**Kick-off: standard-size brushless high-voltage RC servo**

A distributor of radio-control equipment wants a strong servo to sell under its own label, through model shops, to builders of large aircraft and cars. They will fit it in trays they already have, and use their own horns and receivers. We plan 5,000 a year. The factory cost should stay below £30, complete with horn and mounting parts.

**Ratings**
- Stall torque 3.3 N m (33.7 kg cm) at 7.2 V and 2.62 N m at 6 V.
- 545 degrees a second, or 0.11 s for 60 degrees.
- A pushrod pull of 20 kg at the horn's outermost hole, in any direction across the shaft.
- Supply 6.0 to 7.4 V from the receiver.

**What it must fit**
- A tray opening of 41.5 x 21 mm, with four 2 mm screws on a 50.5 x 10.2 mm pattern.
- The output axis 10.1 mm from the middle of the tray, towards the lead.
- Horns with the standard 25-tooth, 5.9 mm spline and an M3 screw.
- A receiver socket for the three-way JR-type plug, with 0.64 mm square pins at 2.54 mm pitch.

**Limits**
- No more than 56 mm from the base to the top of the horn's screw.
- No more than 90 g with everything fitted.
- Free play at the horn below 1 degree.

**Use**
- At least 60 degrees each way under command. The output must not be able to run past its ends, even at stall torque.
- Stall lasts moments. A jammed control surface must not burn the servo out, and it should hold 0.8 N m for ten minutes in still air.
- Engine vibration, oil and fuel mist are normal, and users tug on the lead. No water rating is needed.
- A workshop should be able to open it and regrease the gears with a screwdriver.

The designer's answer:

Heights are from the base. Lengths along the case are from its middle, positive towards the lead.

**1. What the ratings ask of the motor**

The 21 mm opening limits the motor to about 17.4 mm across, since a 17.5 mm bore leaves 1.5 mm of wall in a 20.5 mm case. A bought brushless motor of that size, 18 mm long and wound for 27,000 rpm, gives 23 mN m at stall on 7.4 V.

- Speed: 27,000 / 274 = 98.5 rpm, or 591 degrees a second at 7.4 V and 575 at 7.2 V. The reduction is therefore 274 to 1. A winding for 25,500 rpm would give only 543 at 7.2 V, with nothing left for friction.
- Torque: if each of four stages passes 90 %, the train passes 65 %. The motor must then give 3.3 / (274 x 0.65) = 18.5 mN m.
- On 6 V the motor stalls at about 23 x 6 / 7.4 = 18.6 mN m. 2.62 N m needs 14.7.

**2. Four gear stages in a 40 mm case**

Three equal stages would need 6.5 to 1 each. With a 10-tooth pinion of module 0.3 that makes a wheel of about 19.9 mm, and the room between the walls is 18.1 mm. Four stages fit: 10:53, 12:48, 12:48 and 13:42.

On separate axes in a row, their centre distances add up to 38.45 mm. With half the motor and half the output wheel the row is nearly 56 mm long, so it loses. I fold the train over two pins: motor to centre pin, out to the outer pin, back to the centre pin, then to the output. Motor and output are then 20.45 mm apart.

**3. A gear pin that lands on the motor's shaft**

The outer pin comes out only 0.45 mm from the motor's axis. It cannot pass the motor pinion, so it stands in a metal hood over it. A window in the hood lets the first wheel reach the pinion.

The second gear could sit wholly above the hood. That raises its wheel by 3.6 mm, uses most of the height left below 56 mm and lengthens both pins. Instead its wheel has a hollow dome that drops over the hood, with 0.45 mm of gap all round.

**4. Metal only where it earns its cost**

The cost aim rules out an all-metal case. The covers are moulded in glass-filled nylon, and only the middle is aluminium 6061-T6. Its closed deck locates the motor, both pins and the lower bearing in one piece, so no separate gear plate is needed. It also draws heat from the motor through paste.

A nylon middle would be cheaper. But the lower bearing sits on a 5.98 mm spigot that takes up to 531 N, 1.75 mm above its shoulder, and bends at about 53 MPa. Warm nylon has little in hand there, and it carries heat poorly.

**5. Holding the output shaft against a pushrod**

The two 6 x 13 x 3.5 ball bearings have their centres 9.2 mm apart. The last mesh pushes with 3.3 N m / 8.4 mm / cos 20 = 418 N: 313 N on the lower bearing and 104 N on the upper. A 197 N pull at the outer hole acts 10.2 mm above the upper bearing. It adds 415 N there and 218 N below. The worst directions give 519 N above and 531 N below, against a static rating of 440 N for a caged bearing of this size.

A larger lower bearing does not fit. Its skirt is 15 mm across, and the wheel's tooth roots lie at 15.5 mm. The overload would last only moments, but it would mark the tracks, so both bearings are full-complement ones of the same size. The static rating grows with the number of balls, and 531 N takes 1.21 times as many. In a caged bearing they fill little more than half of the track; a full one holds at least half as many again, which makes about 440 x 1.5 = 660 N. Their maker has to confirm 531 N or more.

**6. Gears that are tight where the horn feels it**

The teeth of the last two stages are thinned by only 0.015 mm each. In the last mesh that is 0.03 mm at 8.4 mm radius, or 0.2 degrees. The fast first wheel gets 0.065 mm, because the horn hardly feels its play. It is aluminium 7075, which keeps inertia low. Every later gear is case-hardened 16MnCr5.

The output gear is one piece with its spline, bearing pocket and stop dog. The dog reaches 8.25 mm radius, below teeth whose roots lie at 7.74 mm, so a hob cannot run out.

**7. Knowing the angle, and ending it**

A potentiometer hangs under the deck on the output axis. Its split tongue springs into a slot in the gear, so no play lies between them. It measures 220 degrees and costs little.

The gear's dog runs in a groove in the deck and stops at 90 degrees each way. Stall torque presses it with 3.3 / 7.45 mm = 443 N on 1.6 x 1.9 mm, or 146 MPa, which the aluminium bears: 6061-T6 yields at about 276 MPa.

**8. Current, heat and the lead**

The board lies flat under the motor and is soldered straight to its eight pins, which saves a harness. The controller sums the square of the current. After about 0.6 s of jam it cuts back to 2.3 A, about 1.1 N m. A thermistor at the motor lowers it further if needed.

Three 1.3 mm cores leave through a rubber boot, squeezed in the lower case joint so that a tug does not reach the solder. The boot stands 5.1 mm out, so that end enters the tray first, at a tilt.

**Making 5,000 a year**

- Centre case: milled from solid in two settings, then anodised. A casting would need its own tool, and its seats would still be machined.
- Covers and horn: injection moulded, with draft.
- Output gear: metal injection moulded, tapped, hardened, then ground on its bearing seats.
- Other wheels and pinions: turned and hobbed. Turned-down pinion teeth press into serrated wheel holes.
- Grommets and boot: moulded in NBR, for oil. Eyelets: headed from brass wire.
- Bought: motor, potentiometer, bearings, pins, screws, plugs.

**Putting it together**

1. Press the pinions into their wheels and onto the motor, and the lower bearing into the output gear. Slide the first gear in under the hood and press in both pins.
2. Screw the potentiometer under the deck at neutral. Push the motor up into its bore and screw it on from above.
3. Lower in the second gear, the output gear and the third gear. Grease them.
4. Fit the top cover with its bushes and upper bearing.
5. Thread the lead through the boot, solder it to the board and plug in the sensor. Lay the board on the case's feet and solder the motor's pins.
6. Set the boot, fit the bottom cover and drive four long screws from below.
7. Add grommets, eyelets, label and horn. Trim the current limit.

For regreasing, the horn comes off first; its screw has a cross recess, as the case screws have. The four screws then free both covers, and three of the gears lift out. The first gear stays on its pressed pin, and changing the motor means unsoldering the board.

**Check against the brief**

- Torque at 7.2 V and 6 V: met by calculation for the motor, which has about 22 mN m at 7.2 V for the 18.5 needed; the gears' strength and life are to be tested. At 3.3 N m I estimate 990 MPa at the output wheel's tooth roots, 2,000 MPa on the last flanks and 730 MPa in the centre pin. These are loads for moments.
- Speed: to be tested with the gears greased. At 7.2 V the motor's free speed is 27,000 x 7.2 / 7.4 = 26,270 rpm, or 575 degrees a second at the horn. That leaves 5 % for friction above the 545 asked. The motor draws 6 % more current for the same torque than one wound for 25,500 rpm, and the current limits are set for that.
- Supply: to be tested at 6.0 and 7.4 V.
- 20 kg at the outer hole: to be confirmed by the bearings' maker. The worst direction asks for 531 N, 1.2 times the static figure of a caged bearing; by their number of balls the full-complement ones bear about 660 N. At 2.62 N m the load is about 422 N. The nylon horn's arm and spline aren't shown to bear the pull: their stresses must be worked out for warm nylon, then tested.
- Tray, screws, axis, spline and plug: met. The case has 0.2 mm a side in the opening's width and 0.5 mm in its length. The eyelets pass 2 mm screws at 50.5 x 10.2 mm, the axis lies at 10.1 mm, the spline has 25 teeth on 5.9 mm with an M3 thread, and the plug takes 0.64 mm pins at 2.54 mm.
- Height: met, 51.0 mm of the 56 allowed.
- Mass: met. Motor 22, centre case 17, output gear 8, compound gears and their pins 8, covers 7.5, bearings 3.7, case screws 3.6 and the rest 8 make about 78 g, and the lead adds about 3 g: 81 g against a limit of 90. That is over my own aim of 69 g; the metal deck and the bearings are part of the reason.
- Free play: to be tested; estimated at 0.7 degrees, most of it from the gear bores.
- Travel: met, 75 degrees each way by command where 60 are asked. The stops bear stall torque, but a run into them at full speed would mark the groove, so the controller must prevent it.
- Jam, and 0.8 N m for ten minutes: to be tested. At 2.3 A I expect the case to near 80 C in about a quarter of an hour. That burns a hand that frees the jam, so the label is printed with the hot-surface sign and "Hot after a jam". The thermistor must not cut the torque for the hand's sake: in an aircraft hot from the sun, that would leave a control surface limp. At 0.8 N m the rise even in a quarter of an hour is about 60 x (0.8 / 1.1)² = 32 K.
- Vibration, oil and tugs on the lead: to be tested. The case joints have no gasket.
- Regreasing with a screwdriver: met. The horn's screw is a cross-recessed M3 pan head; a button head would stand 0.75 mm lower, but would need a hex key.
- Cost: not costed; prices for the bought and made parts and the assembly time must be added up against the £30 before release. Moulded covers, the one-piece deck, the potentiometer and the board soldered straight to the motor serve it; the full-complement bearings cost more than caged ones.

design.py (build123d, millimetres) builds the pieces and their assembly, and ends with product, the parts list, where each made piece names the folder of its shop programs. Its other words: bodies: what moves as one, the first standing still; joins: how the copies of a body hold; joints: a tree, each at 0 in the pose drawn; stops: copies that meet at the end of a range; couples: gears, screws, belts and cables; cables: drawn only; order: each copy with the way it comes from, and how far; show: about six seconds of the product at work; yearly: how many are made in a year; spec: the ratings, loads, sizes and flows of such a product; drives: what moves each axis; tools: tool points with their payload; tolerances: datums, sizes and fits that matter, by piece. Part 1 of 2:

FILE: design.py
"""Standard-size brushless high-voltage RC servo, 33.7 kg cm, with horn, grommets and lead."""

import math
from typing import NamedTuple

from build123d import *


# Case: bottom cover, aluminium centre case and top cover on one outline
LENGTH, WIDTH, CORNER_R = 40.5, 20.5, 1.8
BOTTOM_H, CASE_H, TOP_H = 5.2, 21, 14.2
CASE_Z = BOTTOM_H
TOP_Z = CASE_Z + CASE_H
DRAFT = 0.5  # degrees, on moulded walls
INSIDE_R = 0.4  # where moulded walls meet a floor
RIM, RIM_R, RIM_PLAY = 0.8, 1.5, 0.15  # the covers' rebates, and their play a side on the centre case's corners
SCREW_X, SCREW_Y, SCREW_HOLE = 17.6, 7.6, 2.2  # four case screws from below
CASE_SCREW_D, CASE_SCREW_L, CASE_SCREW_PILOT = 2, 32, 1.65
SCREWS = [(sx * SCREW_X, sy * SCREW_Y) for sx in (-1, 1) for sy in (-1, 1)]
LEAD_IN, RELIEF = 0.3, 0.2
LEAD_Z, CORE_D = 4.3, 1.3  # where the lead leaves the case


class Teeth(NamedTuple):
    module: float
    count: int
    shift: float
    backlash: float = 0.025
    pressure: float = 20
    root_fillet: float = 0  # drawn on moulded teeth; a hob rounds the roots that it cuts

    @property
    def tip_d(self):
        return self.module * (self.count + 2 + 2 * self.shift)

    @property
    def root_d(self):
        return self.module * (self.count - 2.5 + 2 * self.shift)


def centres(pinion, wheel):
    return pinion.module * (pinion.count + wheel.count) / 2


# Four spur stages, 274 to 1: 27,000 rpm at the motor gives 0.11 s for 60 degrees, with 5 % for friction on 7.2 V
SHIFT = 0.4  # pinions out, wheels in
CLOSE, FREE = 0.015, 0.065  # off each tooth: little in the last two stages, which the horn feels, much on the fast first wheel
MOTOR_PINION, WHEEL_1 = Teeth(0.3, 10, SHIFT), Teeth(0.3, 53, -SHIFT, FREE)  # the finest hob is module 0.3
PINION_1, WHEEL_2 = Teeth(0.3, 12, SHIFT), Teeth(0.3, 48, -SHIFT)
PINION_2, WHEEL_3 = PINION_1._replace(backlash=CLOSE), WHEEL_2._replace(backlash=CLOSE)
PINION_3, OUTPUT_WHEEL = Teeth(0.4, 13, SHIFT, CLOSE), Teeth(0.4, 42, -SHIFT, CLOSE, root_fillet=0.14)
SPLINE, SPLINE_D = Teeth(0.22, 25, 0, 0, 30), 5.9  # the standard 25T servo spline
OUTPUT_X = 10.1
CENTRE_X = OUTPUT_X - centres(PINION_3, OUTPUT_WHEEL)
OUTER_X = CENTRE_X - centres(PINION_2, WHEEL_3)
MOTOR_X = CENTRE_X - centres(MOTOR_PINION, WHEEL_1)
TRAVEL = 90  # degrees each way from neutral

# Board and motor; the lead lies flat on the board
BOARD_T, BOARD_PLAY, BOARD_END_X, MOTOR_GAP = 0.8, 0.2, 17.6, 0.65
BOARD_TOP = LEAD_Z - CORE_D / 2
BOARD_Z, MOTOR_Z = BOARD_TOP - BOARD_T, BOARD_TOP + MOTOR_GAP
MOTOR_D, MOTOR_L, MOTOR_SHAFT_D, MOTOR_SHAFT_L = 17.4, 18, 1.5, 3.4
MOTOR_NOSE_D, MOTOR_NOSE_H, MAGNET_D, MAGNET_L = 4.5, 0.8, 7, 12
MOTOR_SCREW_Y, MOTOR_THREAD_DEPTH = 6, 3.5  # two screws hold the motor's face to the deck and clock its pins
MOTOR_SCREWS = [(MOTOR_X, side * MOTOR_SCREW_Y) for side in (-1, 1)]
TERMINAL_R, TERMINAL_ANGLES = 7.2, (-48, -34, -21, -7, 7, 20, 34, 48)
PHASE_TERMINALS = (0, 3, 6)  # the other five serve the Hall sensors
PHASE_PIN, HALL_PIN, PIN_PLAY = (0.7, 2.15), (0.5, 1.8), 0.2  # diameter and length
MOTOR_PINION_UP, MOTOR_PINION_L, MOTOR_PINION_BORE = 1.1, 3, 1.48  # the bore grips a shaft that is up to 0.01 under size
SMALL_SCREW_D, SMALL_SCREW_PITCH, SMALL_SCREW_L, SMALL_SCREW_HOLE = 1.6, 0.35, 4, 1.7  # ISO 7045 M1.6, for motor and sensor

# Centre case, at the servo's own heights. It is closed at the top, and this deck locates motor, gear pins and lower bearing
CASE_WALL, CRADLE_WALL, POCKET_R, POST_R, POST_EDGE_R = 1, 0.8, 2.1, 2.6, 1.5
MOTOR_BORE, NOSE_SEAT_D, NOSE_SEAT_L = MOTOR_D + 0.1, MOTOR_NOSE_D + 0.03, 1.2  # the nose locates, the can lies in heat paste
DECK_Z = MOTOR_Z + MOTOR_L
DECK_T, POT_Z, PIN_HOLE_END = 1.3, 21.6, 21
FOOT_R, CORNER_PAD_R, CORNER_PAD_H = 3.6, 2, 1  # four feet seat the board and four pads the top cover
WELL_R, SPINE_Z, HOOD_R, HOOD_Z = 8.4, 25.05, 3.4, 30.1  # the first wheel's well, and the hood over the motor pinion
HOOD_BORE, HOOD_ROOF_Z, WINDOW_H = 4.35, 26.7, 2.5
SPIGOT_D, SPIGOT_BORE, SHOULDER_D = 5.98, 3.3, 7.2  # a slip fit in the lower bearing once it is anodised
STOP_R, STOP_GROOVE_W, STOP_FLOOR_Z = 7.3, 2.5, 24.1  # the ends of this groove end the travel

# Bottom cover
FLOOR, BOTTOM_EDGE_R, BOTTOM_WALL = 1.2, 0.7, 1.3
HEAD_BORE, HEAD_DEPTH, LEDGE_R, BOTTOM_POST_R = 4, 2, 2.85, 1.9
PAD_X, PAD_L, PAD_W, PAD_T, PAD_R = 0, 23, 14, 1, 2  # foam, squeezed by a third under the transistors and their drivers

# Pins, bushes and bearings
CENTRE_PIN_D, CENTRE_PIN_L, OUTER_PIN_D, OUTER_PIN_L = 2, 16, 1.5, 12  # hardened and ground to h6
BUSH_D, BUSH_L, BUSH_FLANGE_D, BUSH_FLANGE_T, BUSH_BOSS_D = 5, 3, 5.8, 0.3, 7.6
NYLON_PRESS, PIN_PRESS, BEARING_PRESS = 0.04, 0.016, 0.008  # interference on the diameter; the bushes are knurled
GEAR_PLAY, BUSH_PLAY, BEARING_PLAY, END_PLAY = 0.03, 0.02, 0.008, 0.05
FAST_GEAR_PLAY = 0.05  # the first pinion's thin rim moves most in hardening, and the horn doesn't feel its play
BORE_1, BORE_2, BORE_3 = CENTRE_PIN_D + FAST_GEAR_PLAY, OUTER_PIN_D + GEAR_PLAY, CENTRE_PIN_D + GEAR_PLAY
BEARING_BORE, BEARING_D, BEARING_W = 6, 13, 3.5  # 618/6 size, full complement, above and below the output wheel
LOWER_BEARING_Z, UPPER_BEARING_Z, OUTPUT_FLOAT = HOOD_Z - BEARING_W, 35.8, 0.1

# Compound gears: each pinion's turned-down teeth are pressed into a serrated hole of its wheel
STUB_D, STUB_BORE, STUB_3_D, STUB_3_BORE, STUB_PRESS = 3.9, 3.3, 5.7, 4.7, 0.02
WHEEL_1_T, STUB_1_L, PINION_1_L = 1, 1.1, 3
WHEEL_2_Z, WHEEL_2_T, DOME_BORE, DOME_D, DOME_ROOF, HUB_2_D = 26.55, 1.3, 7.7, 9.3, 1, 6
STUB_2_L, PINION_2_L = 2.6, 5.5
WHEEL_3_T, STUB_3_L, PINION_3_L = 2.3, 2.45, 7.5
EDGE = 0.1  # broken edges of small turned pieces
GEAR_1_Z = SPINE_Z + END_PLAY
GEAR_2_Z = HOOD_Z + END_PLAY
GEAR_3_Z = GEAR_1_Z + PINION_1_L + END_PLAY
TOP_BUSH_Z = GEAR_3_Z + PINION_3_L + 2 * END_PLAY + BUSH_FLANGE_T
DOME_DEPTH = GEAR_2_Z - WHEEL_2_Z

# Output gear, heights from its wheel's underside
OUTPUT_Z, OUTPUT_T, OUTPUT_HUB_D, HUB_FILLET, OUTPUT_L = 28.4, 4.5, 6.8, 0.5, 18.9
WEB_D, WEB_T = 13, 3.4  # the wheel is cored from above
SPLINE_L, SPLINE_RUN_OUT = 5, 1.1
SKIRT_D, SKIRT_Z = 15, LOWER_BEARING_Z - OUTPUT_Z  # round the lower bearing
SEAT_D, POCKET_D = BEARING_BORE - BEARING_PLAY, BEARING_D - BEARING_PRESS
SEAT_UP = UPPER_BEARING_Z - OUTPUT_FLOAT - OUTPUT_Z
POCKET_FLOOR = SKIRT_Z + BEARING_W + LEAD_IN
SLOT_L, SLOT_W, SLOT_DEPTH, SLOT_FUNNEL = 4.6, 1.5, 2.5, 0.5  # takes the sensor's tongue
DOG_IN, DOG_OUT, DOG_SPREAD, DOG_Z = 6.65, 8.25, 4, STOP_FLOOR_Z + RELIEF - OUTPUT_Z  # runs in the case's groove
THREAD_D, THREAD_PITCH, THREAD_DEPTH, TAP_DRILL_DEPTH = 3, 0.5, 6, 7.5  # M3

# Top cover, heights from its joint face
WALL, ROOF, TOP_CHAMFER, TOP_DRAFT = 1.2, 1.3, 1.2, 1.5
BOSS_D, BOSS_H, BOSS_CHAMFER, BOSS_DISH_D, BOSS_DISH, NOTCH_W, SHAFT_HOLE = 13, 1.9, 0.4, 10.6, 0.6, 1.6, 6.4
NOTCHES = 4  # evenly round the boss
COVER_BOSS_R, PILOT_DEPTH, BEARING_BOSS_D, LEDGE_D, LEDGE_H = 2, 11, 15.2, 11.2, 0.9
RIB_R, RIB_CRUSH, RIB_BACK = 0.5, 0.04, 0.9  # eight crush ribs centre it on the case's pads
LUG_SPAN, LUG_T, LUG_UP, LUG_R = 54.5, 2.5, 3.6, 1.5
MOUNT_X, MOUNT_Y, LUG_HOLE, LUG_MOUTH = 25.25, 5.1, 4.8, 4.1  # fits the standard servo tray, 41.5 x 21
LABEL_X, LABEL_L, LABEL_W, LABEL_R, LABEL_T, LABEL_PLAY = -8.3, 18.4, 15.4, 2, 0.15, 0.15
LUG_Z = TOP_Z + LUG_UP
MOUNTS = [(side, side * MOUNT_X, row * MOUNT_Y) for side in (-1, 1) for row in (-1, 1)]

# Grommets and eyelets
GROMMET_L, GROMMET_W, GROMMET_IN, GROMMET_FLANGE, GROMMET_R, GROMMET_HOLE = 8, 8.4, 3.55, 1.5, 0.8, 2.9
GROMMET_SQUEEZE = 0.1
EYELET_D, EYELET_BORE, EYELET_L, EYELET_FLANGE_D, EYELET_FLANGE_T = 3, 2.3, 4.7, 4.8, 0.45

# Horn, heights from the underside of its hub
HORN_Z, HORN_HUB_D, HORN_HUB_H, HORN_T, HORN_DRAFT = 43.4, 8.8, 3, 2.7, 1.5
ARM_ROOT_W, ARM_KNEE, ARM_KNEE_W, ARM_TIP_R, ARM_FILLET = 9, 7.6, 8.1, 1.9, 1
HORN_HOLE_D, HORN_HOLE_FIRST, HORN_HOLE_PITCH, HORN_HOLES = 1.5, 7.1, 3.2, 4
HORN_REACH = HORN_HOLE_FIRST + (HORN_HOLES - 1) * HORN_HOLE_PITCH
DISH_D, DISH_DEPTH, COLLAR_D, COLLAR_BORE, COLLAR_UP = 9, 0.55, 7, 5.8, 0.25
HORN_SCREW_HOLE, HORN_SCREW_L, HORN_SPLINE_MINOR, HORN_MOUTH_D = 3.2, 6, 5.25, 6.5
HORN_ANGLE = 45
HORN_SEAT = HORN_HUB_H + HORN_T - DISH_DEPTH
HORN_SOCKET = OUTPUT_Z + OUTPUT_L - HORN_Z

# Potentiometer, hanging under the deck
POT_D, POT_H, POT_EAR_T, POT_EAR_W, POT_SCREW_Y, POT_PILOT_D, POT_PILOT_H = 10.4, 4.2, 1.6, 3.6, 7, 4.3, 1
POT_SCREWS = [(OUTPUT_X, side * POT_SCREW_Y) for side in (-1, 1)]
POT_SHAFT_D, POT_SHAFT_UP = 3, 11
POT_TONGUE_W, POT_TONGUE_L, POT_SLIT_W, POT_SLIT_L = SLOT_W + 0.05, 3.5, 0.5, 5  # split, so that it springs in the slot without play
POT_LUG_X, POT_LUG_PITCH, POT_LUG_L = 3, 2.5, 2
POT_WIRE_D, POT_LOOP_Z = 0.6, 12.7
SH_X, SH_Y, SH_PITCH, SH_L, SH_W, SH_H = 10.8, 5.5, 1, 5, 2.9, 4.25  # its socket on the board: JST SH, three ways
SH_PLUG_L, SH_PLUG_W, SH_PLUG_IN, SH_PLUG_OUT, SH_KEY, SH_GRIP = 4, 1.9, 3, 2, 0.4, 0.04  # it holds by friction

# Cable boot, lead and plug
BOOT_FLANGE_W, BOOT_FLANGE_H, BOOT_FLANGE_T, BOOT_R = 6.8, 5.1, 1.4, 0.5
BOOT_NECK_W, BOOT_NECK_H, BOOT_NOSE_L, BOOT_TAPER = 5.8, 3.2, 3.7, 2.5
BOOT_KEEPER_H, BOOT_KEEPER_T, BOOT_SQUEEZE = 4.4, 1, 0.35
BOOT_NOTCH_W = BOOT_NECK_W - BOOT_SQUEEZE
NOTCH_FLOOR, NOTCH_ROOF = (LEAD_Z + way * (BOOT_NECK_H - BOOT_SQUEEZE) / 2 for way in (-1, 1))
LEAD_PAD_X, LEAD_PAD_PITCH = 15.3, 1.7
PLUG_L, PLUG_W, PLUG_T, PLUG_BAND_L, PLUG_STEP, PLUG_KEY = 14, 7.8, 2.5, 4.5, 0.15, 0.6  # JR servo plug
PLUG_PITCH, SOCKET_W, SOCKET_L, PLUG_MOUTH, PLUG_NOSE = 2.54, 1.6, 10, 1.1, 0.8  # for 0.64 mm square pins
PLUG_X, PLUG_Y, PLUG_HEADING = 74, 20.5, 141
PLUG_Z = PLUG_T / 2 + PLUG_STEP

ON_BASE = (Align.CENTER, Align.CENTER, Align.MIN)
HANGING = (Align.CENTER, Align.CENTER, Align.MAX)


def polar(radius, degrees):
    return radius * math.cos(math.radians(degrees)), radius * math.sin(math.radians(degrees))


def level(z):
    return Plane.XY.offset(z)


def outline(inset=0, radius=None):
    """The case seen from above, drawn in by inset."""
    with BuildSketch() as plan:
        RectangleRounded(LENGTH - 2 * inset, WIDTH - 2 * inset, radius or CORNER_R - inset)
    return plan.sketch


def drafted(plan, z, height, angle=DRAFT):
    """The plan at level z, drawn up (or down, for a negative height) with its sides leaning in."""
    with BuildPart() as prism:
        with BuildSketch(level(z)):
            add(plan)
        extrude(amount=height, dir=(0, 0, 1))
        draft([face for face in prism.faces() if abs(face.normal_at().Z) < 0.5], level(z), math.copysign(1, height) * angle)
    return prism.part


def stud(diameter, height, angle=DRAFT, mode=Mode.ADD):
    """A round boss or hole with draft, narrowing upward."""
    Cone(diameter / 2, diameter / 2 - height * math.tan(math.radians(angle)), height, align=ON_BASE, mode=mode)


def lead_in(diameter, way, size=LEAD_IN):
    """A chamfer at the mouth of a hole that runs up (way 1) or down (way -1) from here."""
    Cone(diameter / 2 + size, diameter / 2, size, rotation=(90 - 90 * way, 0, 0), align=ON_BASE, mode=Mode.SUBTRACT)


def corner_posts(radius, reach=4):
    """Four posts round the case screws, each filled out into its corner."""
    with BuildSketch() as posts:
        with Locations([(x + math.copysign(reach - radius, x), y + math.copysign(reach - radius, y)) for x, y in SCREWS]):
            RectangleRounded(2 * reach, 2 * reach, radius)
    return posts.sketch


def hollow(plan, z, height):
    """A moulded room, open at level z, with its far corners rounded."""
    with BuildPart() as room:
        add(drafted(plan, z, height))
        fillet(room.edges().group_by(Axis.Z)[-1 if height > 0 else 0], INSIDE_R)
    return room.part


def half_section(points):
    """The (radius, height) outline of a turned piece."""
    with BuildSketch(Plane.XZ) as section:
        with BuildLine():
            Polyline(points, close=True)
        make_face()
    return section.sketch


def tooth_gaps(teeth):
    """The gaps between involute teeth, with a tooth on +x."""
    pressure = math.radians(teeth.pressure)
    pitch_r = teeth.module * teeth.count / 2
    base_r, root_r, out_r = pitch_r * math.cos(pressure), teeth.root_d / 2, teeth.tip_d / 2 + 0.1 * teeth.module
    thickness = teeth.module * (math.pi / 2 + 2 * teeth.shift * math.tan(pressure)) - teeth.backlash

    def flank(radius, side):
        roll = math.acos(min(base_r / radius, 1))
        half_tooth = thickness / (2 * pitch_r) + math.tan(pressure) - pressure - math.tan(roll) + roll
        return polar(radius, side * (180 / teeth.count - math.degrees(half_tooth)))

    foot_r = max(base_r, root_r)
    with BuildSketch() as gap:
        with BuildLine():
            for side in (-1, 1):
                ThreePointArc([flank(r, side) for r in (foot_r, (foot_r + out_r) / 2, out_r)])
                if foot_r > root_r:
                    Line(flank(root_r, side), flank(foot_r, side))
            Line(flank(root_r, -1), flank(root_r, 1))
            Polyline(flank(out_r, -1), (out_r + teeth.module, 0), flank(out_r, 1))
        make_face()
        if teeth.root_fillet:
            fillet(gap.vertices().group_by(Axis.X)[0], teeth.root_fillet)
    with BuildSketch() as gaps:
        with PolarLocations(0, teeth.count, start_angle=180 / teeth.count):
            add(gap.sketch)
    return gaps.sketch


def serration(teeth, major_d, minor_d):
    """The hole that takes those teeth."""
    gaps = tooth_gaps(teeth)
    with BuildSketch() as hole:
        Circle(major_d / 2)
        add(gaps, mode=Mode.SUBTRACT)
        Circle(minor_d / 2)
    return hole.sketch


def case_pocket():
    """The room for sensor, capacitor and wires, beside the motor's cradle."""
    side_y, end_x, post_x, post_y = WIDTH / 2 - CASE_WALL, LENGTH / 2 - CASE_WALL, SCREW_X - POST_R, SCREW_Y - POST_R
    half = [(MOTOR_X, side_y), (post_x, side_y), (post_x, post_y), (end_x, post_y)]
    with BuildSketch() as pocket:
        with BuildLine():
            Polyline(half + [(x, -y) for x, y in reversed(half)], close=True)
        make_face()
        with Locations((MOTOR_X, 0)):
            Circle(MOTOR_BORE / 2 + CRADLE_WALL, mode=Mode.SUBTRACT)
        posts = [v for v in pocket.vertices() if math.isclose(v.X, post_x) and math.isclose(abs(v.Y), post_y)]
        fillet([v for v in pocket.vertices() if v not in posts], POCKET_R)
        fillet([v for v in pocket.vertices() if math.isclose(v.X, post_x) and math.isclose(abs(v.Y), post_y)], POST_EDGE_R)
    return pocket.sketch


def register(z, height, radius):
    """The case's four corners where they enter a cover, from level z up or down, with a lead-in."""
    plan, posts = outline(RIM + RIM_PLAY, RIM_R), corner_posts(radius)
    with BuildPart() as corners:
        with BuildSketch(level(z)):
            add(plan)
        extrude(amount=height)
        chamfer(corners.edges().group_by(Axis.Z)[-1 if height > 0 else 0], LEAD_IN)
        with BuildSketch(level(z)):
            add(posts)
        extrude(amount=height, mode=Mode.INTERSECT)
    return corners.part


def stop_arc(degrees):
    """The stop groove's plan, so many degrees to each side of +x."""
    with BuildSketch() as plan:
        with BuildLine(mode=Mode.PRIVATE) as middle:
            CenterArc((0, 0), STOP_R, -degrees, 2 * degrees)
        SlotArc(middle.edge(), STOP_GROOVE_W)
    return plan.sketch


def between_pins(radius):
    """A slot round both gear pins."""
    with BuildSketch() as plan:
        with Locations(((CENTRE_X + OUTER_X) / 2, 0)):
            SlotCenterToCenter(CENTRE_X - OUTER_X, 2 * radius)
    return plan.sketch


def make_centre_case():
    plan, pocket, well, spine, groove = outline(), case_pocket(), between_pins(WELL_R), between_pins(HOOD_R), stop_arc(TRAVEL + DOG_SPREAD)
    feet, pads = register(CASE_Z, BOARD_TOP - CASE_Z, FOOT_R), register(TOP_Z, CORNER_PAD_H, CORNER_PAD_R)
    with BuildPart() as case:
        with BuildSketch(level(CASE_Z)):
            add(plan)
        extrude(amount=CASE_H)
        add([feet, pads])

        # From below: the sensor's pocket, the motor's bore and the boot's notch
        extrude(pocket, POT_Z, dir=(0, 0, 1), mode=Mode.SUBTRACT)
        with Locations((MOTOR_X, 0, CASE_Z)):
            Cylinder(MOTOR_BORE / 2, DECK_Z - CASE_Z, align=ON_BASE, mode=Mode.SUBTRACT)
            Cylinder(MOTOR_BORE / 2 + LEAD_IN, CASE_Z, align=HANGING, mode=Mode.SUBTRACT)
            lead_in(MOTOR_BORE, 1)
        with Locations((LENGTH / 2, 0)):
            Box(4 * RIM, BOOT_NOTCH_W, NOTCH_ROOF, align=ON_BASE, mode=Mode.SUBTRACT)

        # The lower bearing's spigot, flatted to pass the first wheel, and the stop groove round it
        with Locations((OUTPUT_X, 0, TOP_Z)):
            Cylinder(SPIGOT_D / 2, HOOD_Z - TOP_Z, align=ON_BASE)
            Cylinder(SHOULDER_D / 2, LOWER_BEARING_Z - TOP_Z, align=ON_BASE)
        chamfer(case.edges().group_by(Axis.Z)[-1], LEAD_IN)
        with Locations((CENTRE_X, 0, TOP_Z)):
            Box(2 * WELL_R, WIDTH, HOOD_Z, align=ON_BASE, mode=Mode.SUBTRACT)
        with BuildSketch(level(TOP_Z)):
            with Locations((OUTPUT_X, 0)):
                add(groove)
        extrude(amount=STOP_FLOOR_Z - TOP_Z, mode=Mode.SUBTRACT)

        # The well, with a spine for the centre pin and a hood for the outer one; the first wheel reaches in by the window
        with BuildSketch(level(DECK_Z + DECK_T)):
            add(well)
        extrude(amount=TOP_Z - DECK_Z - DECK_T, mode=Mode.SUBTRACT)
        with BuildSketch(level(DECK_Z + DECK_T)):
            add(spine)
        extrude(amount=SPINE_Z - DECK_Z - DECK_T)
        with Locations((OUTER_X, 0, SPINE_Z)):
            Cylinder(HOOD_R, HOOD_Z - SPINE_Z, align=ON_BASE)
        with Locations((CENTRE_X - WELL_R, 0, SPINE_Z)):
            Box(WELL_R, 2 * HOOD_R, WINDOW_H, align=(Align.MIN, Align.CENTER, Align.MIN), mode=Mode.SUBTRACT)

        # Seats and holes
        with Locations((MOTOR_X, 0, DECK_Z)):
            Cylinder(HOOD_BORE / 2, HOOD_ROOF_Z - DECK_Z, align=ON_BASE, mode=Mode.SUBTRACT)
            Cylinder(NOSE_SEAT_D / 2, NOSE_SEAT_L, align=ON_BASE, mode=Mode.SUBTRACT)
            lead_in(NOSE_SEAT_D, 1, RELIEF)
        with Locations((OUTPUT_X, 0, POT_Z)):
            Hole(SPIGOT_BORE / 2)
            Cylinder(HOOD_BORE / 2, POT_PILOT_H + RELIEF, align=ON_BASE, mode=Mode.SUBTRACT)
            lead_in(HOOD_BORE, 1, RELIEF)
        for x, pin_d, top, bottom in ((CENTRE_X, CENTRE_PIN_D, SPINE_Z, PIN_HOLE_END), (OUTER_X, OUTER_PIN_D, HOOD_Z, HOOD_ROOF_Z)):
            with Locations((x, 0, top)):
                Cylinder((pin_d - PIN_PRESS) / 2, top - bottom, align=HANGING, mode=Mode.SUBTRACT)
                lead_in(pin_d - PIN_PRESS, -1, EDGE)
        with Locations(SCREWS):
            Hole(SCREW_HOLE / 2)
        with Locations(MOTOR_SCREWS):
            Hole(SMALL_SCREW_HOLE / 2)
        with Locations(POT_SCREWS):
            Hole(SMALL_SCREW_D / 2)
    return case.part


def make_bottom_cover():
    plan, rebate, room = outline(), outline(RIM, RIM_R), outline(BOTTOM_WALL, RIM_R / 2)
    ledges, posts = corner_posts(LEDGE_R), corner_posts(BOTTOM_POST_R)
    with BuildPart() as cover:
        add(drafted(plan, BOTTOM_H, -BOTTOM_H, 2 * DRAFT))
        fillet(cover.edges().group_by(Axis.Z)[0], BOTTOM_EDGE_R)
        with BuildSketch(level(BOARD_TOP)):  # the posts bear on the centre case's feet
            add(rebate)
        extrude(amount=BOTTOM_H, mode=Mode.SUBTRACT)
        with BuildSketch(level(BOARD_Z)):  # four ledges clamp the board against those feet
            add(room)
            add(posts, mode=Mode.SUBTRACT)
        extrude(amount=BOTTOM_H, mode=Mode.SUBTRACT)
        add(hollow(room - ledges, BOARD_Z, FLOOR - BOARD_Z), mode=Mode.SUBTRACT)
        with BuildSketch(Plane.YZ.offset(LENGTH / 2)):  # the boot's notch
            with Locations((0, NOTCH_FLOOR)):
                Trapezoid(BOOT_NOTCH_W, BOTTOM_H, 90 + DRAFT, align=(Align.CENTER, Align.MIN))
        extrude(amount=2 * BOTTOM_WALL, both=True, mode=Mode.SUBTRACT)
        with Locations(SCREWS):
            Hole(SCREW_HOLE / 2)
            Cylinder(HEAD_BORE / 2, HEAD_DEPTH, align=ON_BASE, mode=Mode.SUBTRACT)
    return cover.part


def make_top_cover():
    lug_top, ceiling, bearing_up, bush_up = LUG_UP + LUG_T, TOP_H - ROOF, UPPER_BEARING_Z - TOP_Z, TOP_BUSH_Z - TOP_Z
    swell = lug_top * math.tan(math.radians(DRAFT))  # the walls are widest at the parting line, on top of the lugs
    widest, rebate, room, posts = outline(-swell), outline(RIM, RIM_R), outline(WALL), corner_posts(COVER_BOSS_R)
    rib_inset, seat_d = RIM + RIM_PLAY + RIB_CRUSH - RIB_R, BEARING_D - NYLON_PRESS
    with BuildPart() as cover:
        add(drafted(widest, lug_top, TOP_H - lug_top, TOP_DRAFT))
        chamfer(cover.edges().group_by(Axis.Z)[-1], TOP_CHAMFER)
        add(drafted(widest, lug_top, -lug_top))

        # Lugs, with a keyhole for each grommet
        with BuildSketch(mode=Mode.PRIVATE) as lugs:
            RectangleRounded(LUG_SPAN, WIDTH + 2 * swell, LUG_R)
        add(drafted(lugs.sketch, lug_top, -LUG_T))
        with BuildSketch(level(LUG_UP)):
            for side, x, y in MOUNTS:
                with Locations((x, y)):
                    Circle(LUG_HOLE / 2)
                with Locations((side * LUG_SPAN / 2, y)):
                    Rectangle(LUG_HOLE, LUG_MOUTH)
        extrude(amount=LUG_T, mode=Mode.SUBTRACT)

        # The output boss with its notched rim, and the label's recess
        with Locations((OUTPUT_X, 0, TOP_H)):
            stud(BOSS_D, BOSS_H, 2 * DRAFT)
        chamfer(cover.edges().group_by(Axis.Z)[-1], BOSS_CHAMFER)
        with BuildSketch(level(TOP_H + BOSS_H)):
            with Locations((OUTPUT_X, 0)):
                Circle(BOSS_DISH_D / 2)
                with PolarLocations(BOSS_D / 2, NOTCHES):
                    Rectangle(BOSS_D / 3, NOTCH_W)
        extrude(amount=-BOSS_DISH, mode=Mode.SUBTRACT)
        with BuildSketch(level(TOP_H)):
            with Locations((LABEL_X, 0)):
                RectangleRounded(LABEL_L + 2 * LABEL_PLAY, LABEL_W + 2 * LABEL_PLAY, LABEL_R + LABEL_PLAY)
        extrude(amount=-LABEL_T, mode=Mode.SUBTRACT)

        # The gear room, with its crush ribs and seats
        with BuildSketch():
            add(rebate)
            with GridLocations(LENGTH - 2 * rib_inset, 2 * (SCREW_Y - RIB_BACK), 2, 2):
                Circle(RIB_R, mode=Mode.SUBTRACT)
            with GridLocations(2 * (SCREW_X - RIB_BACK), WIDTH - 2 * rib_inset, 2, 2):
                Circle(RIB_R, mode=Mode.SUBTRACT)
        extrude(amount=CORNER_PAD_H, mode=Mode.SUBTRACT)
        add(hollow(room - posts, CORNER_PAD_H, ceiling - CORNER_PAD_H), mode=Mode.SUBTRACT)
        with Locations((OUTPUT_X, 0, CORNER_PAD_H)):  # two screw bosses are eased for the output wheel
            stud(OUTPUT_WHEEL.tip_d + 2 * LEAD_IN, bearing_up - CORNER_PAD_H, mode=Mode.SUBTRACT)
        with Locations((OUTPUT_X, 0, bearing_up)):
            stud(BEARING_BOSS_D, ceiling - bearing_up, -DRAFT)
        with Locations((CENTRE_X, 0, bush_up), (OUTER_X, 0, bush_up)):
            stud(BUSH_BOSS_D, ceiling - bush_up, -DRAFT)
            Cylinder((BUSH_D - NYLON_PRESS) / 2, BUSH_L + EDGE, align=ON_BASE, mode=Mode.SUBTRACT)
            lead_in(BUSH_D - NYLON_PRESS, 1, RELIEF)
        with Locations((OUTPUT_X, 0, bearing_up)):
            Cylinder(seat_d / 2, BEARING_W, align=ON_BASE, mode=Mode.SUBTRACT)
            lead_in(seat_d, 1)
            Cylinder(LEDGE_D / 2, BEARING_W + LEDGE_H, align=ON_BASE, mode=Mode.SUBTRACT)
            Hole(SHAFT_HOLE / 2)
        with Locations([(x, y, CORNER_PAD_H) for x, y in SCREWS]):
            stud(CASE_SCREW_PILOT, PILOT_DEPTH, mode=Mode.SUBTRACT)
            lead_in(CASE_SCREW_PILOT, 1)
    return cover.part


def make_horn():
    top = HORN_HUB_H + HORN_T
    socket = serration(SPLINE, SPLINE_D, HORN_SPLINE_MINOR).rotate(Axis.Z, -HORN_ANGLE)
    run, drop = HORN_REACH - ARM_KNEE, ARM_KNEE_W / 2
    slope = math.degrees(math.atan2(drop, run) - math.asin(ARM_TIP_R / math.hypot(run, drop)))
    tip_x, tip_y = polar(ARM_TIP_R, 90 - slope)
    with BuildSketch() as arm:
        with BuildLine():
            Polyline((0, 0), (0, ARM_ROOT_W / 2), (ARM_KNEE, drop), (HORN_REACH + tip_x, tip_y))
            mirror(about=Plane.XZ)
            ThreePointArc((HORN_REACH + tip_x, tip_y), (HORN_REACH + ARM_TIP_R, 0), (HORN_REACH + tip_x, -tip_y))
        make_face()
    with BuildPart() as horn:
        with BuildSketch(mode=Mode.PRIVATE) as star:
            with PolarLocations(0, 4):
                add(arm.sketch)
            fillet([v for v in star.vertices() if math.isclose(abs(v.X), abs(v.Y), abs_tol=0.01)], ARM_FILLET)
        add(drafted(star.sketch, HORN_HUB_H, HORN_T, HORN_DRAFT))
        stud(HORN_HUB_D, HORN_HUB_H, -DRAFT)
        fillet(horn.edges().group_by(Axis.Z)[0], BOSS_CHAMFER)
        with Locations((0, 0, HORN_SEAT)):  # a collar guards the screw's head
            Cylinder(DISH_D / 2, DISH_DEPTH, align=ON_BASE, mode=Mode.SUBTRACT)
            Cylinder(COLLAR_D / 2, DISH_DEPTH + COLLAR_UP, align=ON_BASE)
            Cylinder(COLLAR_BORE / 2, top, align=ON_BASE, mode=Mode.SUBTRACT)
        extrude(socket, HORN_SOCKET, dir=(0, 0, 1), mode=Mode.SUBTRACT)
        lead_in(HORN_SPLINE_MINOR - 2 * EDGE, 1, (HORN_MOUTH_D - HORN_SPLINE_MINOR) / 2 + EDGE)
        Hole(HORN_SCREW_HOLE / 2)
        for k in range(HORN_HOLES):
            with PolarLocations(HORN_HOLE_FIRST + k * HORN_HOLE_PITCH, 4):
                Hole(HORN_HOLE_D / 2)
    return horn.part


def output_outside():
    """From the spline's end down to the skirt's."""
    tip, hub, web, seat, spline = OUTPUT_WHEEL.tip_d / 2, OUTPUT_HUB_D / 2, WEB_D / 2, SEAT_D / 2, SPLINE_D / 2
    seat_top = SEAT_UP + OUTPUT_FLOAT + BEARING_W
    return [(spline - LEAD_IN, OUTPUT_L), (spline, OUTPUT_L - LEAD_IN), (spline, seat_top + LEAD_IN), (seat, seat_top), (seat, SEAT_UP), (hub, SEAT_UP),
            (hub, WEB_T), (web - LEAD_IN, WEB_T), (web, OUTPUT_T), (tip - EDGE, OUTPUT_T), (tip, OUTPUT_T - EDGE), (tip, 0), (SKIRT_D / 2, 0), (SKIRT_D / 2, SKIRT_Z)]


def output_pocket():
    """The lower bearing's seat, relieved over its inner ring."""
    seat, ledge = POCKET_D / 2, SKIRT_Z + BEARING_W
    return [(seat + RELIEF, SKIRT_Z), (seat, SKIRT_Z + RELIEF), (seat, ledge), (LEDGE_D / 2, ledge), (LEDGE_D / 2, POCKET_FLOOR), (0, POCKET_FLOOR)]


def make_output_gear():
    thread = [(0, OUTPUT_L - TAP_DRILL_DEPTH), ((THREAD_D - THREAD_PITCH) / 2, OUTPUT_L - TAP_DRILL_DEPTH), ((THREAD_D - THREAD_PITCH) / 2, OUTPUT_L - THREAD_DEPTH),
              (THREAD_D / 2, OUTPUT_L - THREAD_DEPTH), (THREAD_D / 2, OUTPUT_L)]
    blank, gaps, grooves = half_section(output_outside() + output_pocket() + thread), tooth_gaps(OUTPUT_WHEEL), tooth_gaps(SPLINE)
    dog = stop_arc(DOG_SPREAD)
    with BuildPart() as spline:  # its grooves run out to points
        with BuildSketch(level(OUTPUT_L - SPLINE_L)):
            add(grooves)
        extrude(amount=SPLINE_L, dir=(0, 0, 1))
        with Locations((0, 0, OUTPUT_L - SPLINE_L)):
            Cone(SPLINE_D / 2 + EDGE / 5, SPLINE.root_d / 2 - EDGE / 5, SPLINE_RUN_OUT, align=ON_BASE, mode=Mode.SUBTRACT)
    with BuildPart() as gear:
        revolve(blank, Axis.Z)
        fillet(gear.edges().filter_by(GeomType.CIRCLE).filter_by(lambda edge: math.isclose(edge.radius, OUTPUT_HUB_D / 2)).sort_by(Axis.Z)[0], HUB_FILLET)
        extrude(gaps, OUTPUT_T, dir=(0, 0, 1), mode=Mode.SUBTRACT)
        add(spline.part, mode=Mode.SUBTRACT)
        with BuildSketch(level(POCKET_FLOOR)):
            SlotOverall(SLOT_L, SLOT_W)
        extrude(amount=SLOT_DEPTH, mode=Mode.SUBTRACT)
        chamfer(gear.edges().filter_by_position(Axis.Z, POCKET_FLOOR - EDGE, POCKET_FLOOR + EDGE).filter_by(lambda edge: edge.length < SLOT_L), SLOT_FUNNEL)
        with BuildSketch():  # the stop dog; its ends have the curve of the groove's
            add(dog)
            Circle(DOG_OUT, mode=Mode.INTERSECT)
            Circle(DOG_IN, mode=Mode.SUBTRACT)
        extrude(amount=DOG_Z)
    return gear.part


def pinion_outside(teeth, stub_d, stub_l, length):
    """From the stub's end, at height 0, to the end of the full teeth."""
    tip, stub = teeth.tip_d / 2, stub_d / 2
    return [(stub - EDGE, 0), (stub, EDGE), (stub, stub_l), (tip, stub_l), (tip, length - EDGE), (tip - EDGE, length)]


def pinion(teeth, bore_d, stub_d, stub_l, length):
    bore = bore_d / 2
    blank = half_section([(bore, EDGE), (bore + EDGE, 0), *pinion_outside(teeth, stub_d, stub_l, length), (bore + EDGE, length), (bore, length - EDGE)])
    gaps = tooth_gaps(teeth)
    with BuildPart() as gear:
        revolve(blank, Axis.Z)
        extrude(gaps, length, dir=(0, 0, 1), mode=Mode.SUBTRACT)
    return gear.part


def make_first_pinion():
    return pinion(PINION_1, BORE_1, STUB_D, STUB_1_L, PINION_1_L)


def make_second_pinion():
    return pinion(PINION_2, BORE_2, STUB_D, STUB_2_L, PINION_2_L)


def make_third_pinion():
    return pinion(PINION_3, BORE_3, STUB_3_D, STUB_3_L, PINION_3_L)


def make_motor_pinion():
    gaps = tooth_gaps(MOTOR_PINION)
    with BuildPart() as gear:
        Cylinder(MOTOR_PINION.tip_d / 2, MOTOR_PINION_L, align=ON_BASE)
        chamfer(gear.edges().filter_by(GeomType.CIRCLE), EDGE)
        Hole(MOTOR_PINION_BORE / 2)
        extrude(gaps, MOTOR_PINION_L, dir=(0, 0, 1), mode=Mode.SUBTRACT)
    return gear.part


def flat_wheel(teeth, thickness, hole):
    gaps = tooth_gaps(teeth)
    with BuildPart() as wheel:
        Cylinder(teeth.tip_d / 2, thickness, align=ON_BASE)
        chamfer(wheel.edges().filter_by(GeomType.CIRCLE), EDGE)
        extrude(gaps, thickness, dir=(0, 0, 1), mode=Mode.SUBTRACT)
        extrude(hole, thickness, dir=(0, 0, 1), mode=Mode.SUBTRACT)
    return wheel.part


def make_first_wheel():
    return flat_wheel(WHEEL_1, WHEEL_1_T, serration(PINION_1, STUB_D - STUB_PRESS, STUB_BORE))


def make_third_wheel():
    return flat_wheel(WHEEL_3, WHEEL_3_T, serration(PINION_3, STUB_3_D - STUB_PRESS, STUB_3_BORE))


def dome_outside():
    """The second wheel from its hub's end down to its underside."""
    tip, dome, hub, roof, top = WHEEL_2.tip_d / 2, DOME_D / 2, HUB_2_D / 2, DOME_DEPTH + DOME_ROOF, DOME_DEPTH + STUB_2_L
    return [(hub - LEAD_IN, top), (hub, top - LEAD_IN), (hub, roof), (dome - LEAD_IN, roof), (dome, roof - LEAD_IN), (dome, WHEEL_2_T),
            (tip - EDGE, WHEEL_2_T), (tip, WHEEL_2_T - EDGE), (tip, EDGE), (tip - EDGE, 0)]


def make_second_wheel():
    top = DOME_DEPTH + STUB_2_L
    blank = half_section([(0, top), *dome_outside(), (DOME_BORE / 2, 0), (DOME_BORE / 2, DOME_DEPTH), (0, DOME_DEPTH)])
    gaps, hole = tooth_gaps(WHEEL_2), serration(PINION_2, STUB_D - STUB_PRESS, STUB_BORE)
    with BuildPart() as wheel:
        revolve(blank, Axis.Z)
        extrude(gaps, WHEEL_2_T, dir=(0, 0, 1), mode=Mode.SUBTRACT)
        extrude(hole, top, dir=(0, 0, 1), mode=Mode.SUBTRACT)
    return wheel.part


def bush(pin_d):
    """Its flange lies under z = 0 and takes the gears' end thrust."""
    with BuildPart() as sleeve:
        Cylinder(BUSH_D / 2, BUSH_L, align=ON_BASE)
        chamfer(sleeve.edges().group_by(Axis.Z)[-1], 2 * EDGE)
        Cylinder(BUSH_FLANGE_D / 2, BUSH_FLANGE_T, align=HANGING)
        Hole((pin_d + BUSH_PLAY) / 2)
        with Locations((0, 0, -BUSH_FLANGE_T)):
            lead_in(pin_d + BUSH_PLAY, 1, 2 * EDGE)
    return sleeve.part


def make_pin_bush():
    return bush(CENTRE_PIN_D)


def make_outer_bush():
    return bush(OUTER_PIN_D)


def make_grommet():
    """About its hole; +x is the end away from the case."""
    out = GROMMET_L - GROMMET_IN
    with BuildPart() as grommet:
        with BuildSketch(level(-GROMMET_FLANGE), level(LUG_T)):
            with Locations((out - GROMMET_L / 2, 0)):
                RectangleRounded(GROMMET_L, GROMMET_W, GROMMET_R)
        extrude(amount=GROMMET_FLANGE)
        with BuildSketch():
            Circle((LUG_HOLE + GROMMET_SQUEEZE) / 2)
            Rectangle(out, LUG_MOUTH + GROMMET_SQUEEZE, align=(Align.MIN, Align.CENTER))
        extrude(amount=LUG_T)
        fillet(grommet.edges().group_by(Axis.Z)[0] + grommet.edges().group_by(Axis.Z)[-1], LEAD_IN)
        Hole(GROMMET_HOLE / 2)
    return grommet.part


def make_eyelet():
    with BuildPart() as eyelet:
        Cylinder(EYELET_FLANGE_D / 2, EYELET_FLANGE_T, align=HANGING)
        fillet(eyelet.edges().group_by(Axis.Z)[0], 2 * EDGE)
        Cylinder(EYELET_D / 2, EYELET_L, align=ON_BASE)
        Hole(EYELET_BORE / 2)
    return eyelet.part


def lead_way():
    """The boot's passage, which grips the three cores."""
    with BuildSketch(Plane.YZ) as way:
        SlotOverall(3 * CORE_D, CORE_D)
    return way.sketch


def make_cable_boot():
    """Along x from the case's end face."""
    way = lead_way()
    with BuildPart() as boot:
        with BuildSketch(Plane.YZ):
            RectangleRounded(BOOT_FLANGE_W, BOOT_FLANGE_H, BOOT_R)
        extrude(amount=BOOT_FLANGE_T)
        with BuildSketch(Plane.YZ.offset(BOOT_FLANGE_T)):
            RectangleRounded(BOOT_NECK_W, BOOT_NECK_H, 2 * BOOT_R)
        extrude(amount=BOOT_NOSE_L, taper=BOOT_TAPER)
        fillet(boot.edges().group_by(Axis.X)[-1], BOOT_R)
        with BuildSketch(Plane.YZ):
            Rectangle(BOOT_NECK_W, BOOT_NECK_H)
        extrude(amount=-BOTTOM_WALL)
        with BuildSketch(Plane.YZ.offset(-BOTTOM_WALL)):
            RectangleRounded(BOOT_FLANGE_W, BOOT_KEEPER_H, BOOT_R)
        extrude(amount=-BOOT_KEEPER_T)
        extrude(way, 2 * BOOT_NOSE_L, both=True, mode=Mode.SUBTRACT)
    return boot.part


def make_label():
    with BuildPart() as label:
        with BuildSketch():
            RectangleRounded(LABEL_L, LABEL_W, LABEL_R)
        extrude(amount=LABEL_T)
    return label.part


def make_board_pad():
    with BuildPart() as pad:
        with BuildSketch():
            RectangleRounded(PAD_L, PAD_W, PAD_R)
        extrude(amount=PAD_T)
    return pad.part


def motor_terminals():
    """Place, diameter and length of the motor's eight pins, about its axis."""
    return [(polar(TERMINAL_R, angle), *(PHASE_PIN if k in PHASE_TERMINALS else HALL_PIN)) for k, angle in enumerate(TERMINAL_ANGLES)]


def board_outline():
    room, posts = outline(BOTTOM_WALL + BOARD_PLAY, RIM_R / 2), corner_posts(BOTTOM_POST_R + BOARD_PLAY)
    with BuildSketch() as plan:
        add(room)
        add(posts, mode=Mode.SUBTRACT)
        split(bisect_by=Plane.YZ.offset(BOARD_END_X), keep=Keep.BOTTOM)
    return plan.sketch


def make_board():
    plan = board_outline()
    with BuildPart() as board:
        extrude(plan, BOARD_T, dir=(0, 0, 1))
        for (x, y), diameter, _ in motor_terminals():
            with Locations((MOTOR_X + x, y)):
                Hole((diameter + PIN_PLAY) / 2)
    return board.part


def make_motor_stator():
    with BuildPart() as stator:
        Cylinder(MOTOR_D / 2, MOTOR_L, align=ON_BASE)
        fillet(stator.edges().group_by(Axis.Z)[-1], 0.6)
        Cylinder(MOTOR_NOSE_D / 2, MOTOR_L + MOTOR_NOSE_H, align=ON_BASE)
        chamfer(stator.edges().group_by(Axis.Z)[-1], EDGE)
        Hole(MOTOR_SHAFT_D / 2 + 0.02)
        with Locations([(0, y, MOTOR_L) for _, y in MOTOR_SCREWS]):
            Cylinder(SMALL_SCREW_D / 2, MOTOR_THREAD_DEPTH, align=HANGING, mode=Mode.SUBTRACT)
        with Locations((0, 0, MOTOR_L / 2)):
            Cylinder(MAGNET_D / 2 + 0.25, MAGNET_L + 0.2, mode=Mode.SUBTRACT)
        for place, diameter, length in motor_terminals():
            with Locations(place):
                Cylinder(diameter / 2, length, align=HANGING)
    return stator.part


def make_motor_rotor():
    with BuildPart() as rotor:
        Cylinder(MOTOR_SHAFT_D / 2, MOTOR_L + MOTOR_SHAFT_L, align=ON_BASE)
        chamfer(rotor.edges().group_by(Axis.Z)[-1], 2 * EDGE)
        with Locations((0, 0, MOTOR_L / 2)):
            Cylinder(MAGNET_D / 2, MAGNET_L)
    return rotor.part


def make_potentiometer_body():
    """It hangs from its mounting face, z = 0."""
    with BuildPart() as body:
        Cylinder(POT_D / 2, POT_H, align=HANGING)
        Cylinder(POT_PILOT_D / 2, POT_PILOT_H, align=ON_BASE)
        with BuildSketch():
            SlotCenterToCenter(2 * POT_SCREW_Y, POT_EAR_W, rotation=90)
        extrude(amount=-POT_EAR_T)
        with Locations((0, -POT_SCREW_Y), (0, POT_SCREW_Y)):
            Hole((SMALL_SCREW_D + PIN_PLAY) / 2)
        with Locations((0, 0, -POT_H / 2)):
            Cylinder(POT_SHAFT_D / 2 + 0.02, POT_H, align=ON_BASE, mode=Mode.SUBTRACT)
        with Locations([(POT_LUG_X, k * POT_LUG_PITCH, -POT_H) for k in (-1, 0, 1)]):
            Box(0.3, 1.2, POT_LUG_L, align=HANGING)
    return body.part


def make_potentiometer_shaft():
    with BuildPart() as shaft:
        with Locations((0, 0, POT_SHAFT_UP)):
            Cylinder(POT_SHAFT_D / 2, POT_SHAFT_UP + POT_H / 2, align=HANGING)
            with GridLocations(0, POT_TONGUE_W + POT_SHAFT_D, 1, 2):
                Box(POT_SHAFT_D, POT_SHAFT_D, POT_TONGUE_L, align=HANGING, mode=Mode.SUBTRACT)
            chamfer(shaft.edges().group_by(Axis.Z)[-1].filter_by(GeomType.LINE), LEAD_IN)
            Box(2 * POT_SHAFT_D, POT_SLIT_W, POT_SLIT_L, align=HANGING, mode=Mode.SUBTRACT)
    return shaft.part


def sensor_plug_nose(grip=0):
    """The plug's section, with the two ribs that key it."""
    with BuildSketch() as nose:
        Rectangle(SH_PLUG_L - SH_KEY + grip, SH_PLUG_W + grip)
        Rectangle(SH_PLUG_L + grip, SH_PLUG_W / 3, align=(Align.CENTER, Align.MIN))
    return nose.sketch


def make_sensor_socket():
    nose = sensor_plug_nose()
    with BuildPart() as socket:
        Box(SH_L, SH_W, SH_H, align=ON_BASE)
        with BuildSketch(level(SH_H)):
            add(nose)
        extrude(amount=-SH_PLUG_IN, mode=Mode.SUBTRACT)
    return socket.part


def make_sensor_plug():
    """It stands on the socket's mouth, z = 0."""
    nose = sensor_plug_nose(SH_GRIP)
    with BuildPart() as plug:
        Box(SH_L, SH_W, SH_PLUG_OUT, align=ON_BASE)
        extrude(nose, SH_PLUG_IN, dir=(0, 0, -1))
    return plug.part


def bearing_ring(outer):
    """The balls run in the gap between the two rings"""
    section = BEARING_D - BEARING_BORE
    inner_d, outer_d = (BEARING_BORE + 0.55 * section, BEARING_D) if outer else (BEARING_BORE, BEARING_BORE + 0.45 * section)
    with BuildPart() as ring:
        Cylinder(outer_d / 2, BEARING_W, align=ON_BASE)
        Hole(inner_d / 2)
        chamfer(ring.edges().filter_by(GeomType.CIRCLE).group_by(SortBy.RADIUS)[-1 if outer else 0], 0.15)
    return ring.part


def make_bearing_inner_ring():
    return bearing_ring(False)


def make_bearing_outer_ring():
    return bearing_ring(True)


def dowel(diameter, length):
    with BuildPart() as pin:
        Cylinder(diameter / 2, length, align=ON_BASE)
        chamfer(pin.edges().filter_by(GeomType.CIRCLE), 0.1 * diameter)
    return pin.part


def make_centre_pin():
    return dowel(CENTRE_PIN_D, CENTRE_PIN_L)


def make_outer_pin():
    return dowel(OUTER_PIN_D, OUTER_PIN_L)


def pan_screw(d, length, head_d, head_h, tip_d, tip_l):
    """Pan head with a cross recess."""
    section = half_section([(0, -length), (tip_d / 2, -length), (d / 2, tip_l - length), (d / 2, 0), (head_d / 2, 0), (head_d / 2, head_h), (0, head_h)])
    with BuildPart() as screw:
        revolve(section, Axis.Z)
        fillet(screw.edges().group_by(Axis.Z)[-1], 0.4 * d)
        with BuildSketch(level(head_h)):
            Rectangle(d, d / 4)
            Rectangle(d / 4, d)
        extrude(amount=-head_h / 2, mode=Mode.SUBTRACT)
    return screw.part


def make_case_screw():
    return pan_screw(CASE_SCREW_D, CASE_SCREW_L, 3.8, 1.66, 0.4, 1.6)


def make_sensor_screw():
    """ISO 7045, M1.6."""
    return pan_screw(SMALL_SCREW_D, SMALL_SCREW_L, 3.2, 1.3, 1.2, 0.2)


def make_motor_screw():
    return make_sensor_screw()

def make_horn_screw():
    """ISO 7045, M3."""
    return pan_screw(THREAD_D, HORN_SCREW_L, 5.6, 2.4, THREAD_D - 2 * LEAD_IN, LEAD_IN)


def make_plug_shell():
    """Along x from its rear face; two bevelled edges key it in the receiver."""
    with BuildPart() as shell:
        with BuildSketch(Plane.YZ) as nose:
            Rectangle(PLUG_W, PLUG_T)
            chamfer(nose.vertices().group_by(Axis.Y)[-1], PLUG_KEY)
        extrude(amount=PLUG_L)
        with BuildSketch(Plane.YZ):
            RectangleRounded(PLUG_W + 2 * PLUG_STEP, PLUG_T + 2 * PLUG_STEP, LEAD_IN)
        extrude(amount=PLUG_BAND_L)
        for width, length in ((SOCKET_W, PLUG_L - PLUG_NOSE), (PLUG_MOUTH, PLUG_L)):
            with BuildSketch(Plane.YZ):
                with GridLocations(PLUG_PITCH, 0, 3, 1):
                    Rectangle(width, width)
            extrude(amount=length, mode=Mode.SUBTRACT)
    return shell.part


def make_plug_socket():
    """A crimped contact, along x from its wire's end."""
    with BuildPart() as socket:
        with BuildSketch(Plane.YZ):
            Rectangle(SOCKET_W, SOCKET_W)
        extrude(amount=SOCKET_L)
        with BuildSketch(Plane.YZ.offset(SOCKET_L)):
            Rectangle(0.7, 0.7)
        extrude(amount=-0.7 * SOCKET_L, mode=Mode.SUBTRACT)
    return socket.part


def in_mesh(angle, teeth, mate, toward):
    """How far the mate is turned when a gear stands at angle; toward points from the gear to the mate."""
    return toward + 180 - (180 - (toward - angle) * teeth.count) / mate.count


GEAR_3_ANGLE = in_mesh(0, OUTPUT_WHEEL, PINION_3, 180)
GEAR_2_ANGLE = in_mesh(GEAR_3_ANGLE, WHEEL_3, PINION_2, 180)
GEAR_1_ANGLE = in_mesh(GEAR_2_ANGLE, WHEEL_2, PINION_1, 0)
ROTOR_ANGLE = in_mesh(GEAR_1_ANGLE, WHEEL_1, MOTOR_PINION, 180)
OVER = Rot(180, 0, 0)
PLUG = Location((PLUG_X, PLUG_Y, PLUG_Z), (0, 0, PLUG_HEADING))
SOCKET_BACK = PLUG_L - PLUG_NOSE - SOCKET_L


def on_axis(x, z, angle=0):
    return Location((x, 0, z), (0, 0, angle))


if __name__ == "__main__":
    grommet, eyelet, socket = make_grommet(), make_eyelet(), make_plug_socket()
    case_screw, sensor_screw, motor_screw = make_case_screw(), make_sensor_screw(), make_motor_screw()
    inner_ring, outer_ring = make_bearing_inner_ring(), make_bearing_outer_ring()
    assembly = Compound(children=[
        on_axis(0, 0) * make_centre_case(),  # Centre case-1
        on_axis(0, 0) * make_bottom_cover(),  # Bottom cover-1
        on_axis(0, TOP_Z) * make_top_cover(),  # Top cover-1
        on_axis(LABEL_X, TOP_Z + TOP_H - LABEL_T) * make_label(),  # Label-1
        *[Location((x, y, HEAD_DEPTH)) * OVER * case_screw for x, y in SCREWS],  # Case screw
        *[Location((x, y, LUG_Z), (0, 0, 90 - side * 90)) * grommet for side, x, y in MOUNTS],  # Grommet
        *[Location((x, y, LUG_Z - GROMMET_FLANGE)) * eyelet for _, x, y in MOUNTS],  # Eyelet
        on_axis(MOTOR_X, MOTOR_Z) * make_motor_stator(),  # Motor stator-1
        on_axis(MOTOR_X, MOTOR_Z) * make_motor_rotor(),  # Motor rotor-1
        on_axis(MOTOR_X, DECK_Z + MOTOR_PINION_UP, ROTOR_ANGLE) * make_motor_pinion(),  # Motor pinion-1
        *[Location((x, y, DECK_Z + DECK_T)) * motor_screw for x, y in MOTOR_SCREWS],  # Motor screw
        on_axis(CENTRE_X, TOP_BUSH_Z) * make_pin_bush(),  # Pin bush-1
        on_axis(OUTER_X, TOP_BUSH_Z) * make_outer_bush(),  # Outer bush-1
        on_axis(CENTRE_X, DECK_Z + EDGE) * make_centre_pin(),  # Centre pin-1
        on_axis(OUTER_X, HOOD_ROOF_Z + EDGE) * make_outer_pin(),  # Outer pin-1
        on_axis(CENTRE_X, GEAR_1_Z + STUB_1_L - WHEEL_1_T, GEAR_1_ANGLE) * make_first_wheel(),  # First wheel-1
        on_axis(CENTRE_X, GEAR_1_Z, GEAR_1_ANGLE) * make_first_pinion(),  # First pinion-1
        on_axis(OUTER_X, WHEEL_2_Z, GEAR_2_ANGLE) * make_second_wheel(),  # Second wheel-1
        on_axis(OUTER_X, GEAR_2_Z, GEAR_2_ANGLE) * make_second_pinion(),  # Second pinion-1
        on_axis(CENTRE_X, GEAR_3_Z + PINION_3_L - STUB_3_L, GEAR_3_ANGLE) * make_third_wheel(),  # Third wheel-1
        on_axis(CENTRE_X, GEAR_3_Z + PINION_3_L, GEAR_3_ANGLE) * OVER * make_third_pinion(),  # Third pinion-1
        on_axis(OUTPUT_X, OUTPUT_Z) * make_output_gear(),  # Output gear-1
        *[on_axis(OUTPUT_X, z) * inner_ring for z in (UPPER_BEARING_Z, LOWER_BEARING_Z)],  # Bearing inner ring
        *[on_axis(OUTPUT_X, z) * outer_ring for z in (UPPER_BEARING_Z, LOWER_BEARING_Z)],  # Bearing outer ring
        on_axis(OUTPUT_X, HORN_Z, HORN_ANGLE) * make_horn(),  # Horn-1
        on_axis(OUTPUT_X, HORN_Z + HORN_SEAT) * make_horn_screw(),  # Horn screw-1
        on_axis(OUTPUT_X, POT_Z) * make_potentiometer_body(),  # Potentiometer body-1
        on_axis(OUTPUT_X, POT_Z) * make_potentiometer_shaft(),  # Potentiometer shaft-1
        *[Location((x, y, POT_Z - POT_EAR_T)) * OVER * sensor_screw for x, y in POT_SCREWS],  # Sensor screw
        Location((SH_X, SH_Y, BOARD_TOP)) * make_sensor_socket(),  # Sensor socket-1
        Location((SH_X, SH_Y, BOARD_TOP + SH_H)) * make_sensor_plug(),  # Sensor plug-1
        on_axis(0, BOARD_Z) * make_board(),  # Board-1
        on_axis(PAD_X, FLOOR) * make_board_pad(),  # Board pad-1
        on_axis(LENGTH / 2, LEAD_Z) * make_cable_boot(),  # Cable boot-1
        PLUG * make_plug_shell(),  # Plug shell-1
        *[PLUG * Location((SOCKET_BACK, k * PLUG_PITCH, 0)) * socket for k in (-1, 0, 1)],  # Plug socket
    ])

# The lead as it lies: out of the boot, then folded in a hank. Place, heading, and roll from flat (0) to on edge (90)
LEAD_PATH = [
    (LENGTH / 2 - BOTTOM_WALL - BOOT_KEEPER_T, 0, LEAD_Z, 0, 0), (LENGTH / 2 + BOOT_FLANGE_T + BOOT_NOSE_L, 0, LEAD_Z, 0, 0),
    (31, 0, 4.5, 0, -15), (41, 0, 2.4, 0, -5), (52, 0, 1.1, 2, 15), (67, 1.5, 2, 10, 60), (87, 4.5, 3, 0, 90),
    (106, -1, 2.1, -12, 90), (112, 3.5, 2.1, 90, 90), (106, 8, 2.1, 185, 90), (87, 6, 3, 180, 90),
    (67, 5.5, 2.1, 178, 90), (60, 10.5, 2.1, 90, 90), (67, 14.5, 2.1, -15, 90), (87, 7.5, 3, 0, 90),
    (108, 9.5, 2.1, 5, 90), (115, 14, 2.1, 90, 90), (108, 18, 2.1, 200, 90), (89, 9.2, 3, 180, 90),
]
TIE_D, TIE_X, TIE_Y, TIE_W, TIE_H = 1, 86, 6.8, 8, 5.6
POT_LOOP = [(9, -4.5, -130), (5, -7, 180), (1.3, -3, 90), (1.3, 3.5, 90), (5, 7, 0)]  # place and heading of the sensor's wires
CORES = {"orange plastic": -1, "red plastic": 0, "brown plastic": 1}  # signal, plus and minus


def lead_core(k):
    """One core, k places across the ribbon, from its pad on the board to its socket in the plug."""
    through = [["frame", [LEAD_PAD_X, k * LEAD_PAD_PITCH, LEAD_Z], [1, 0, 0]]]
    for x, y, z, heading, roll in LEAD_PATH:
        across, down = polar(k * CORE_D, roll)
        dx, dy = polar(across, heading + 90)
        through.append(["frame", [x + dx, y + dy, z - down], [*polar(1, heading), 0]])
    for along in (0, SOCKET_BACK):
        through.append(["frame", list((PLUG * Location((along, k * PLUG_PITCH, 0))).position), [*polar(1, PLUG_HEADING), 0]])
    return through
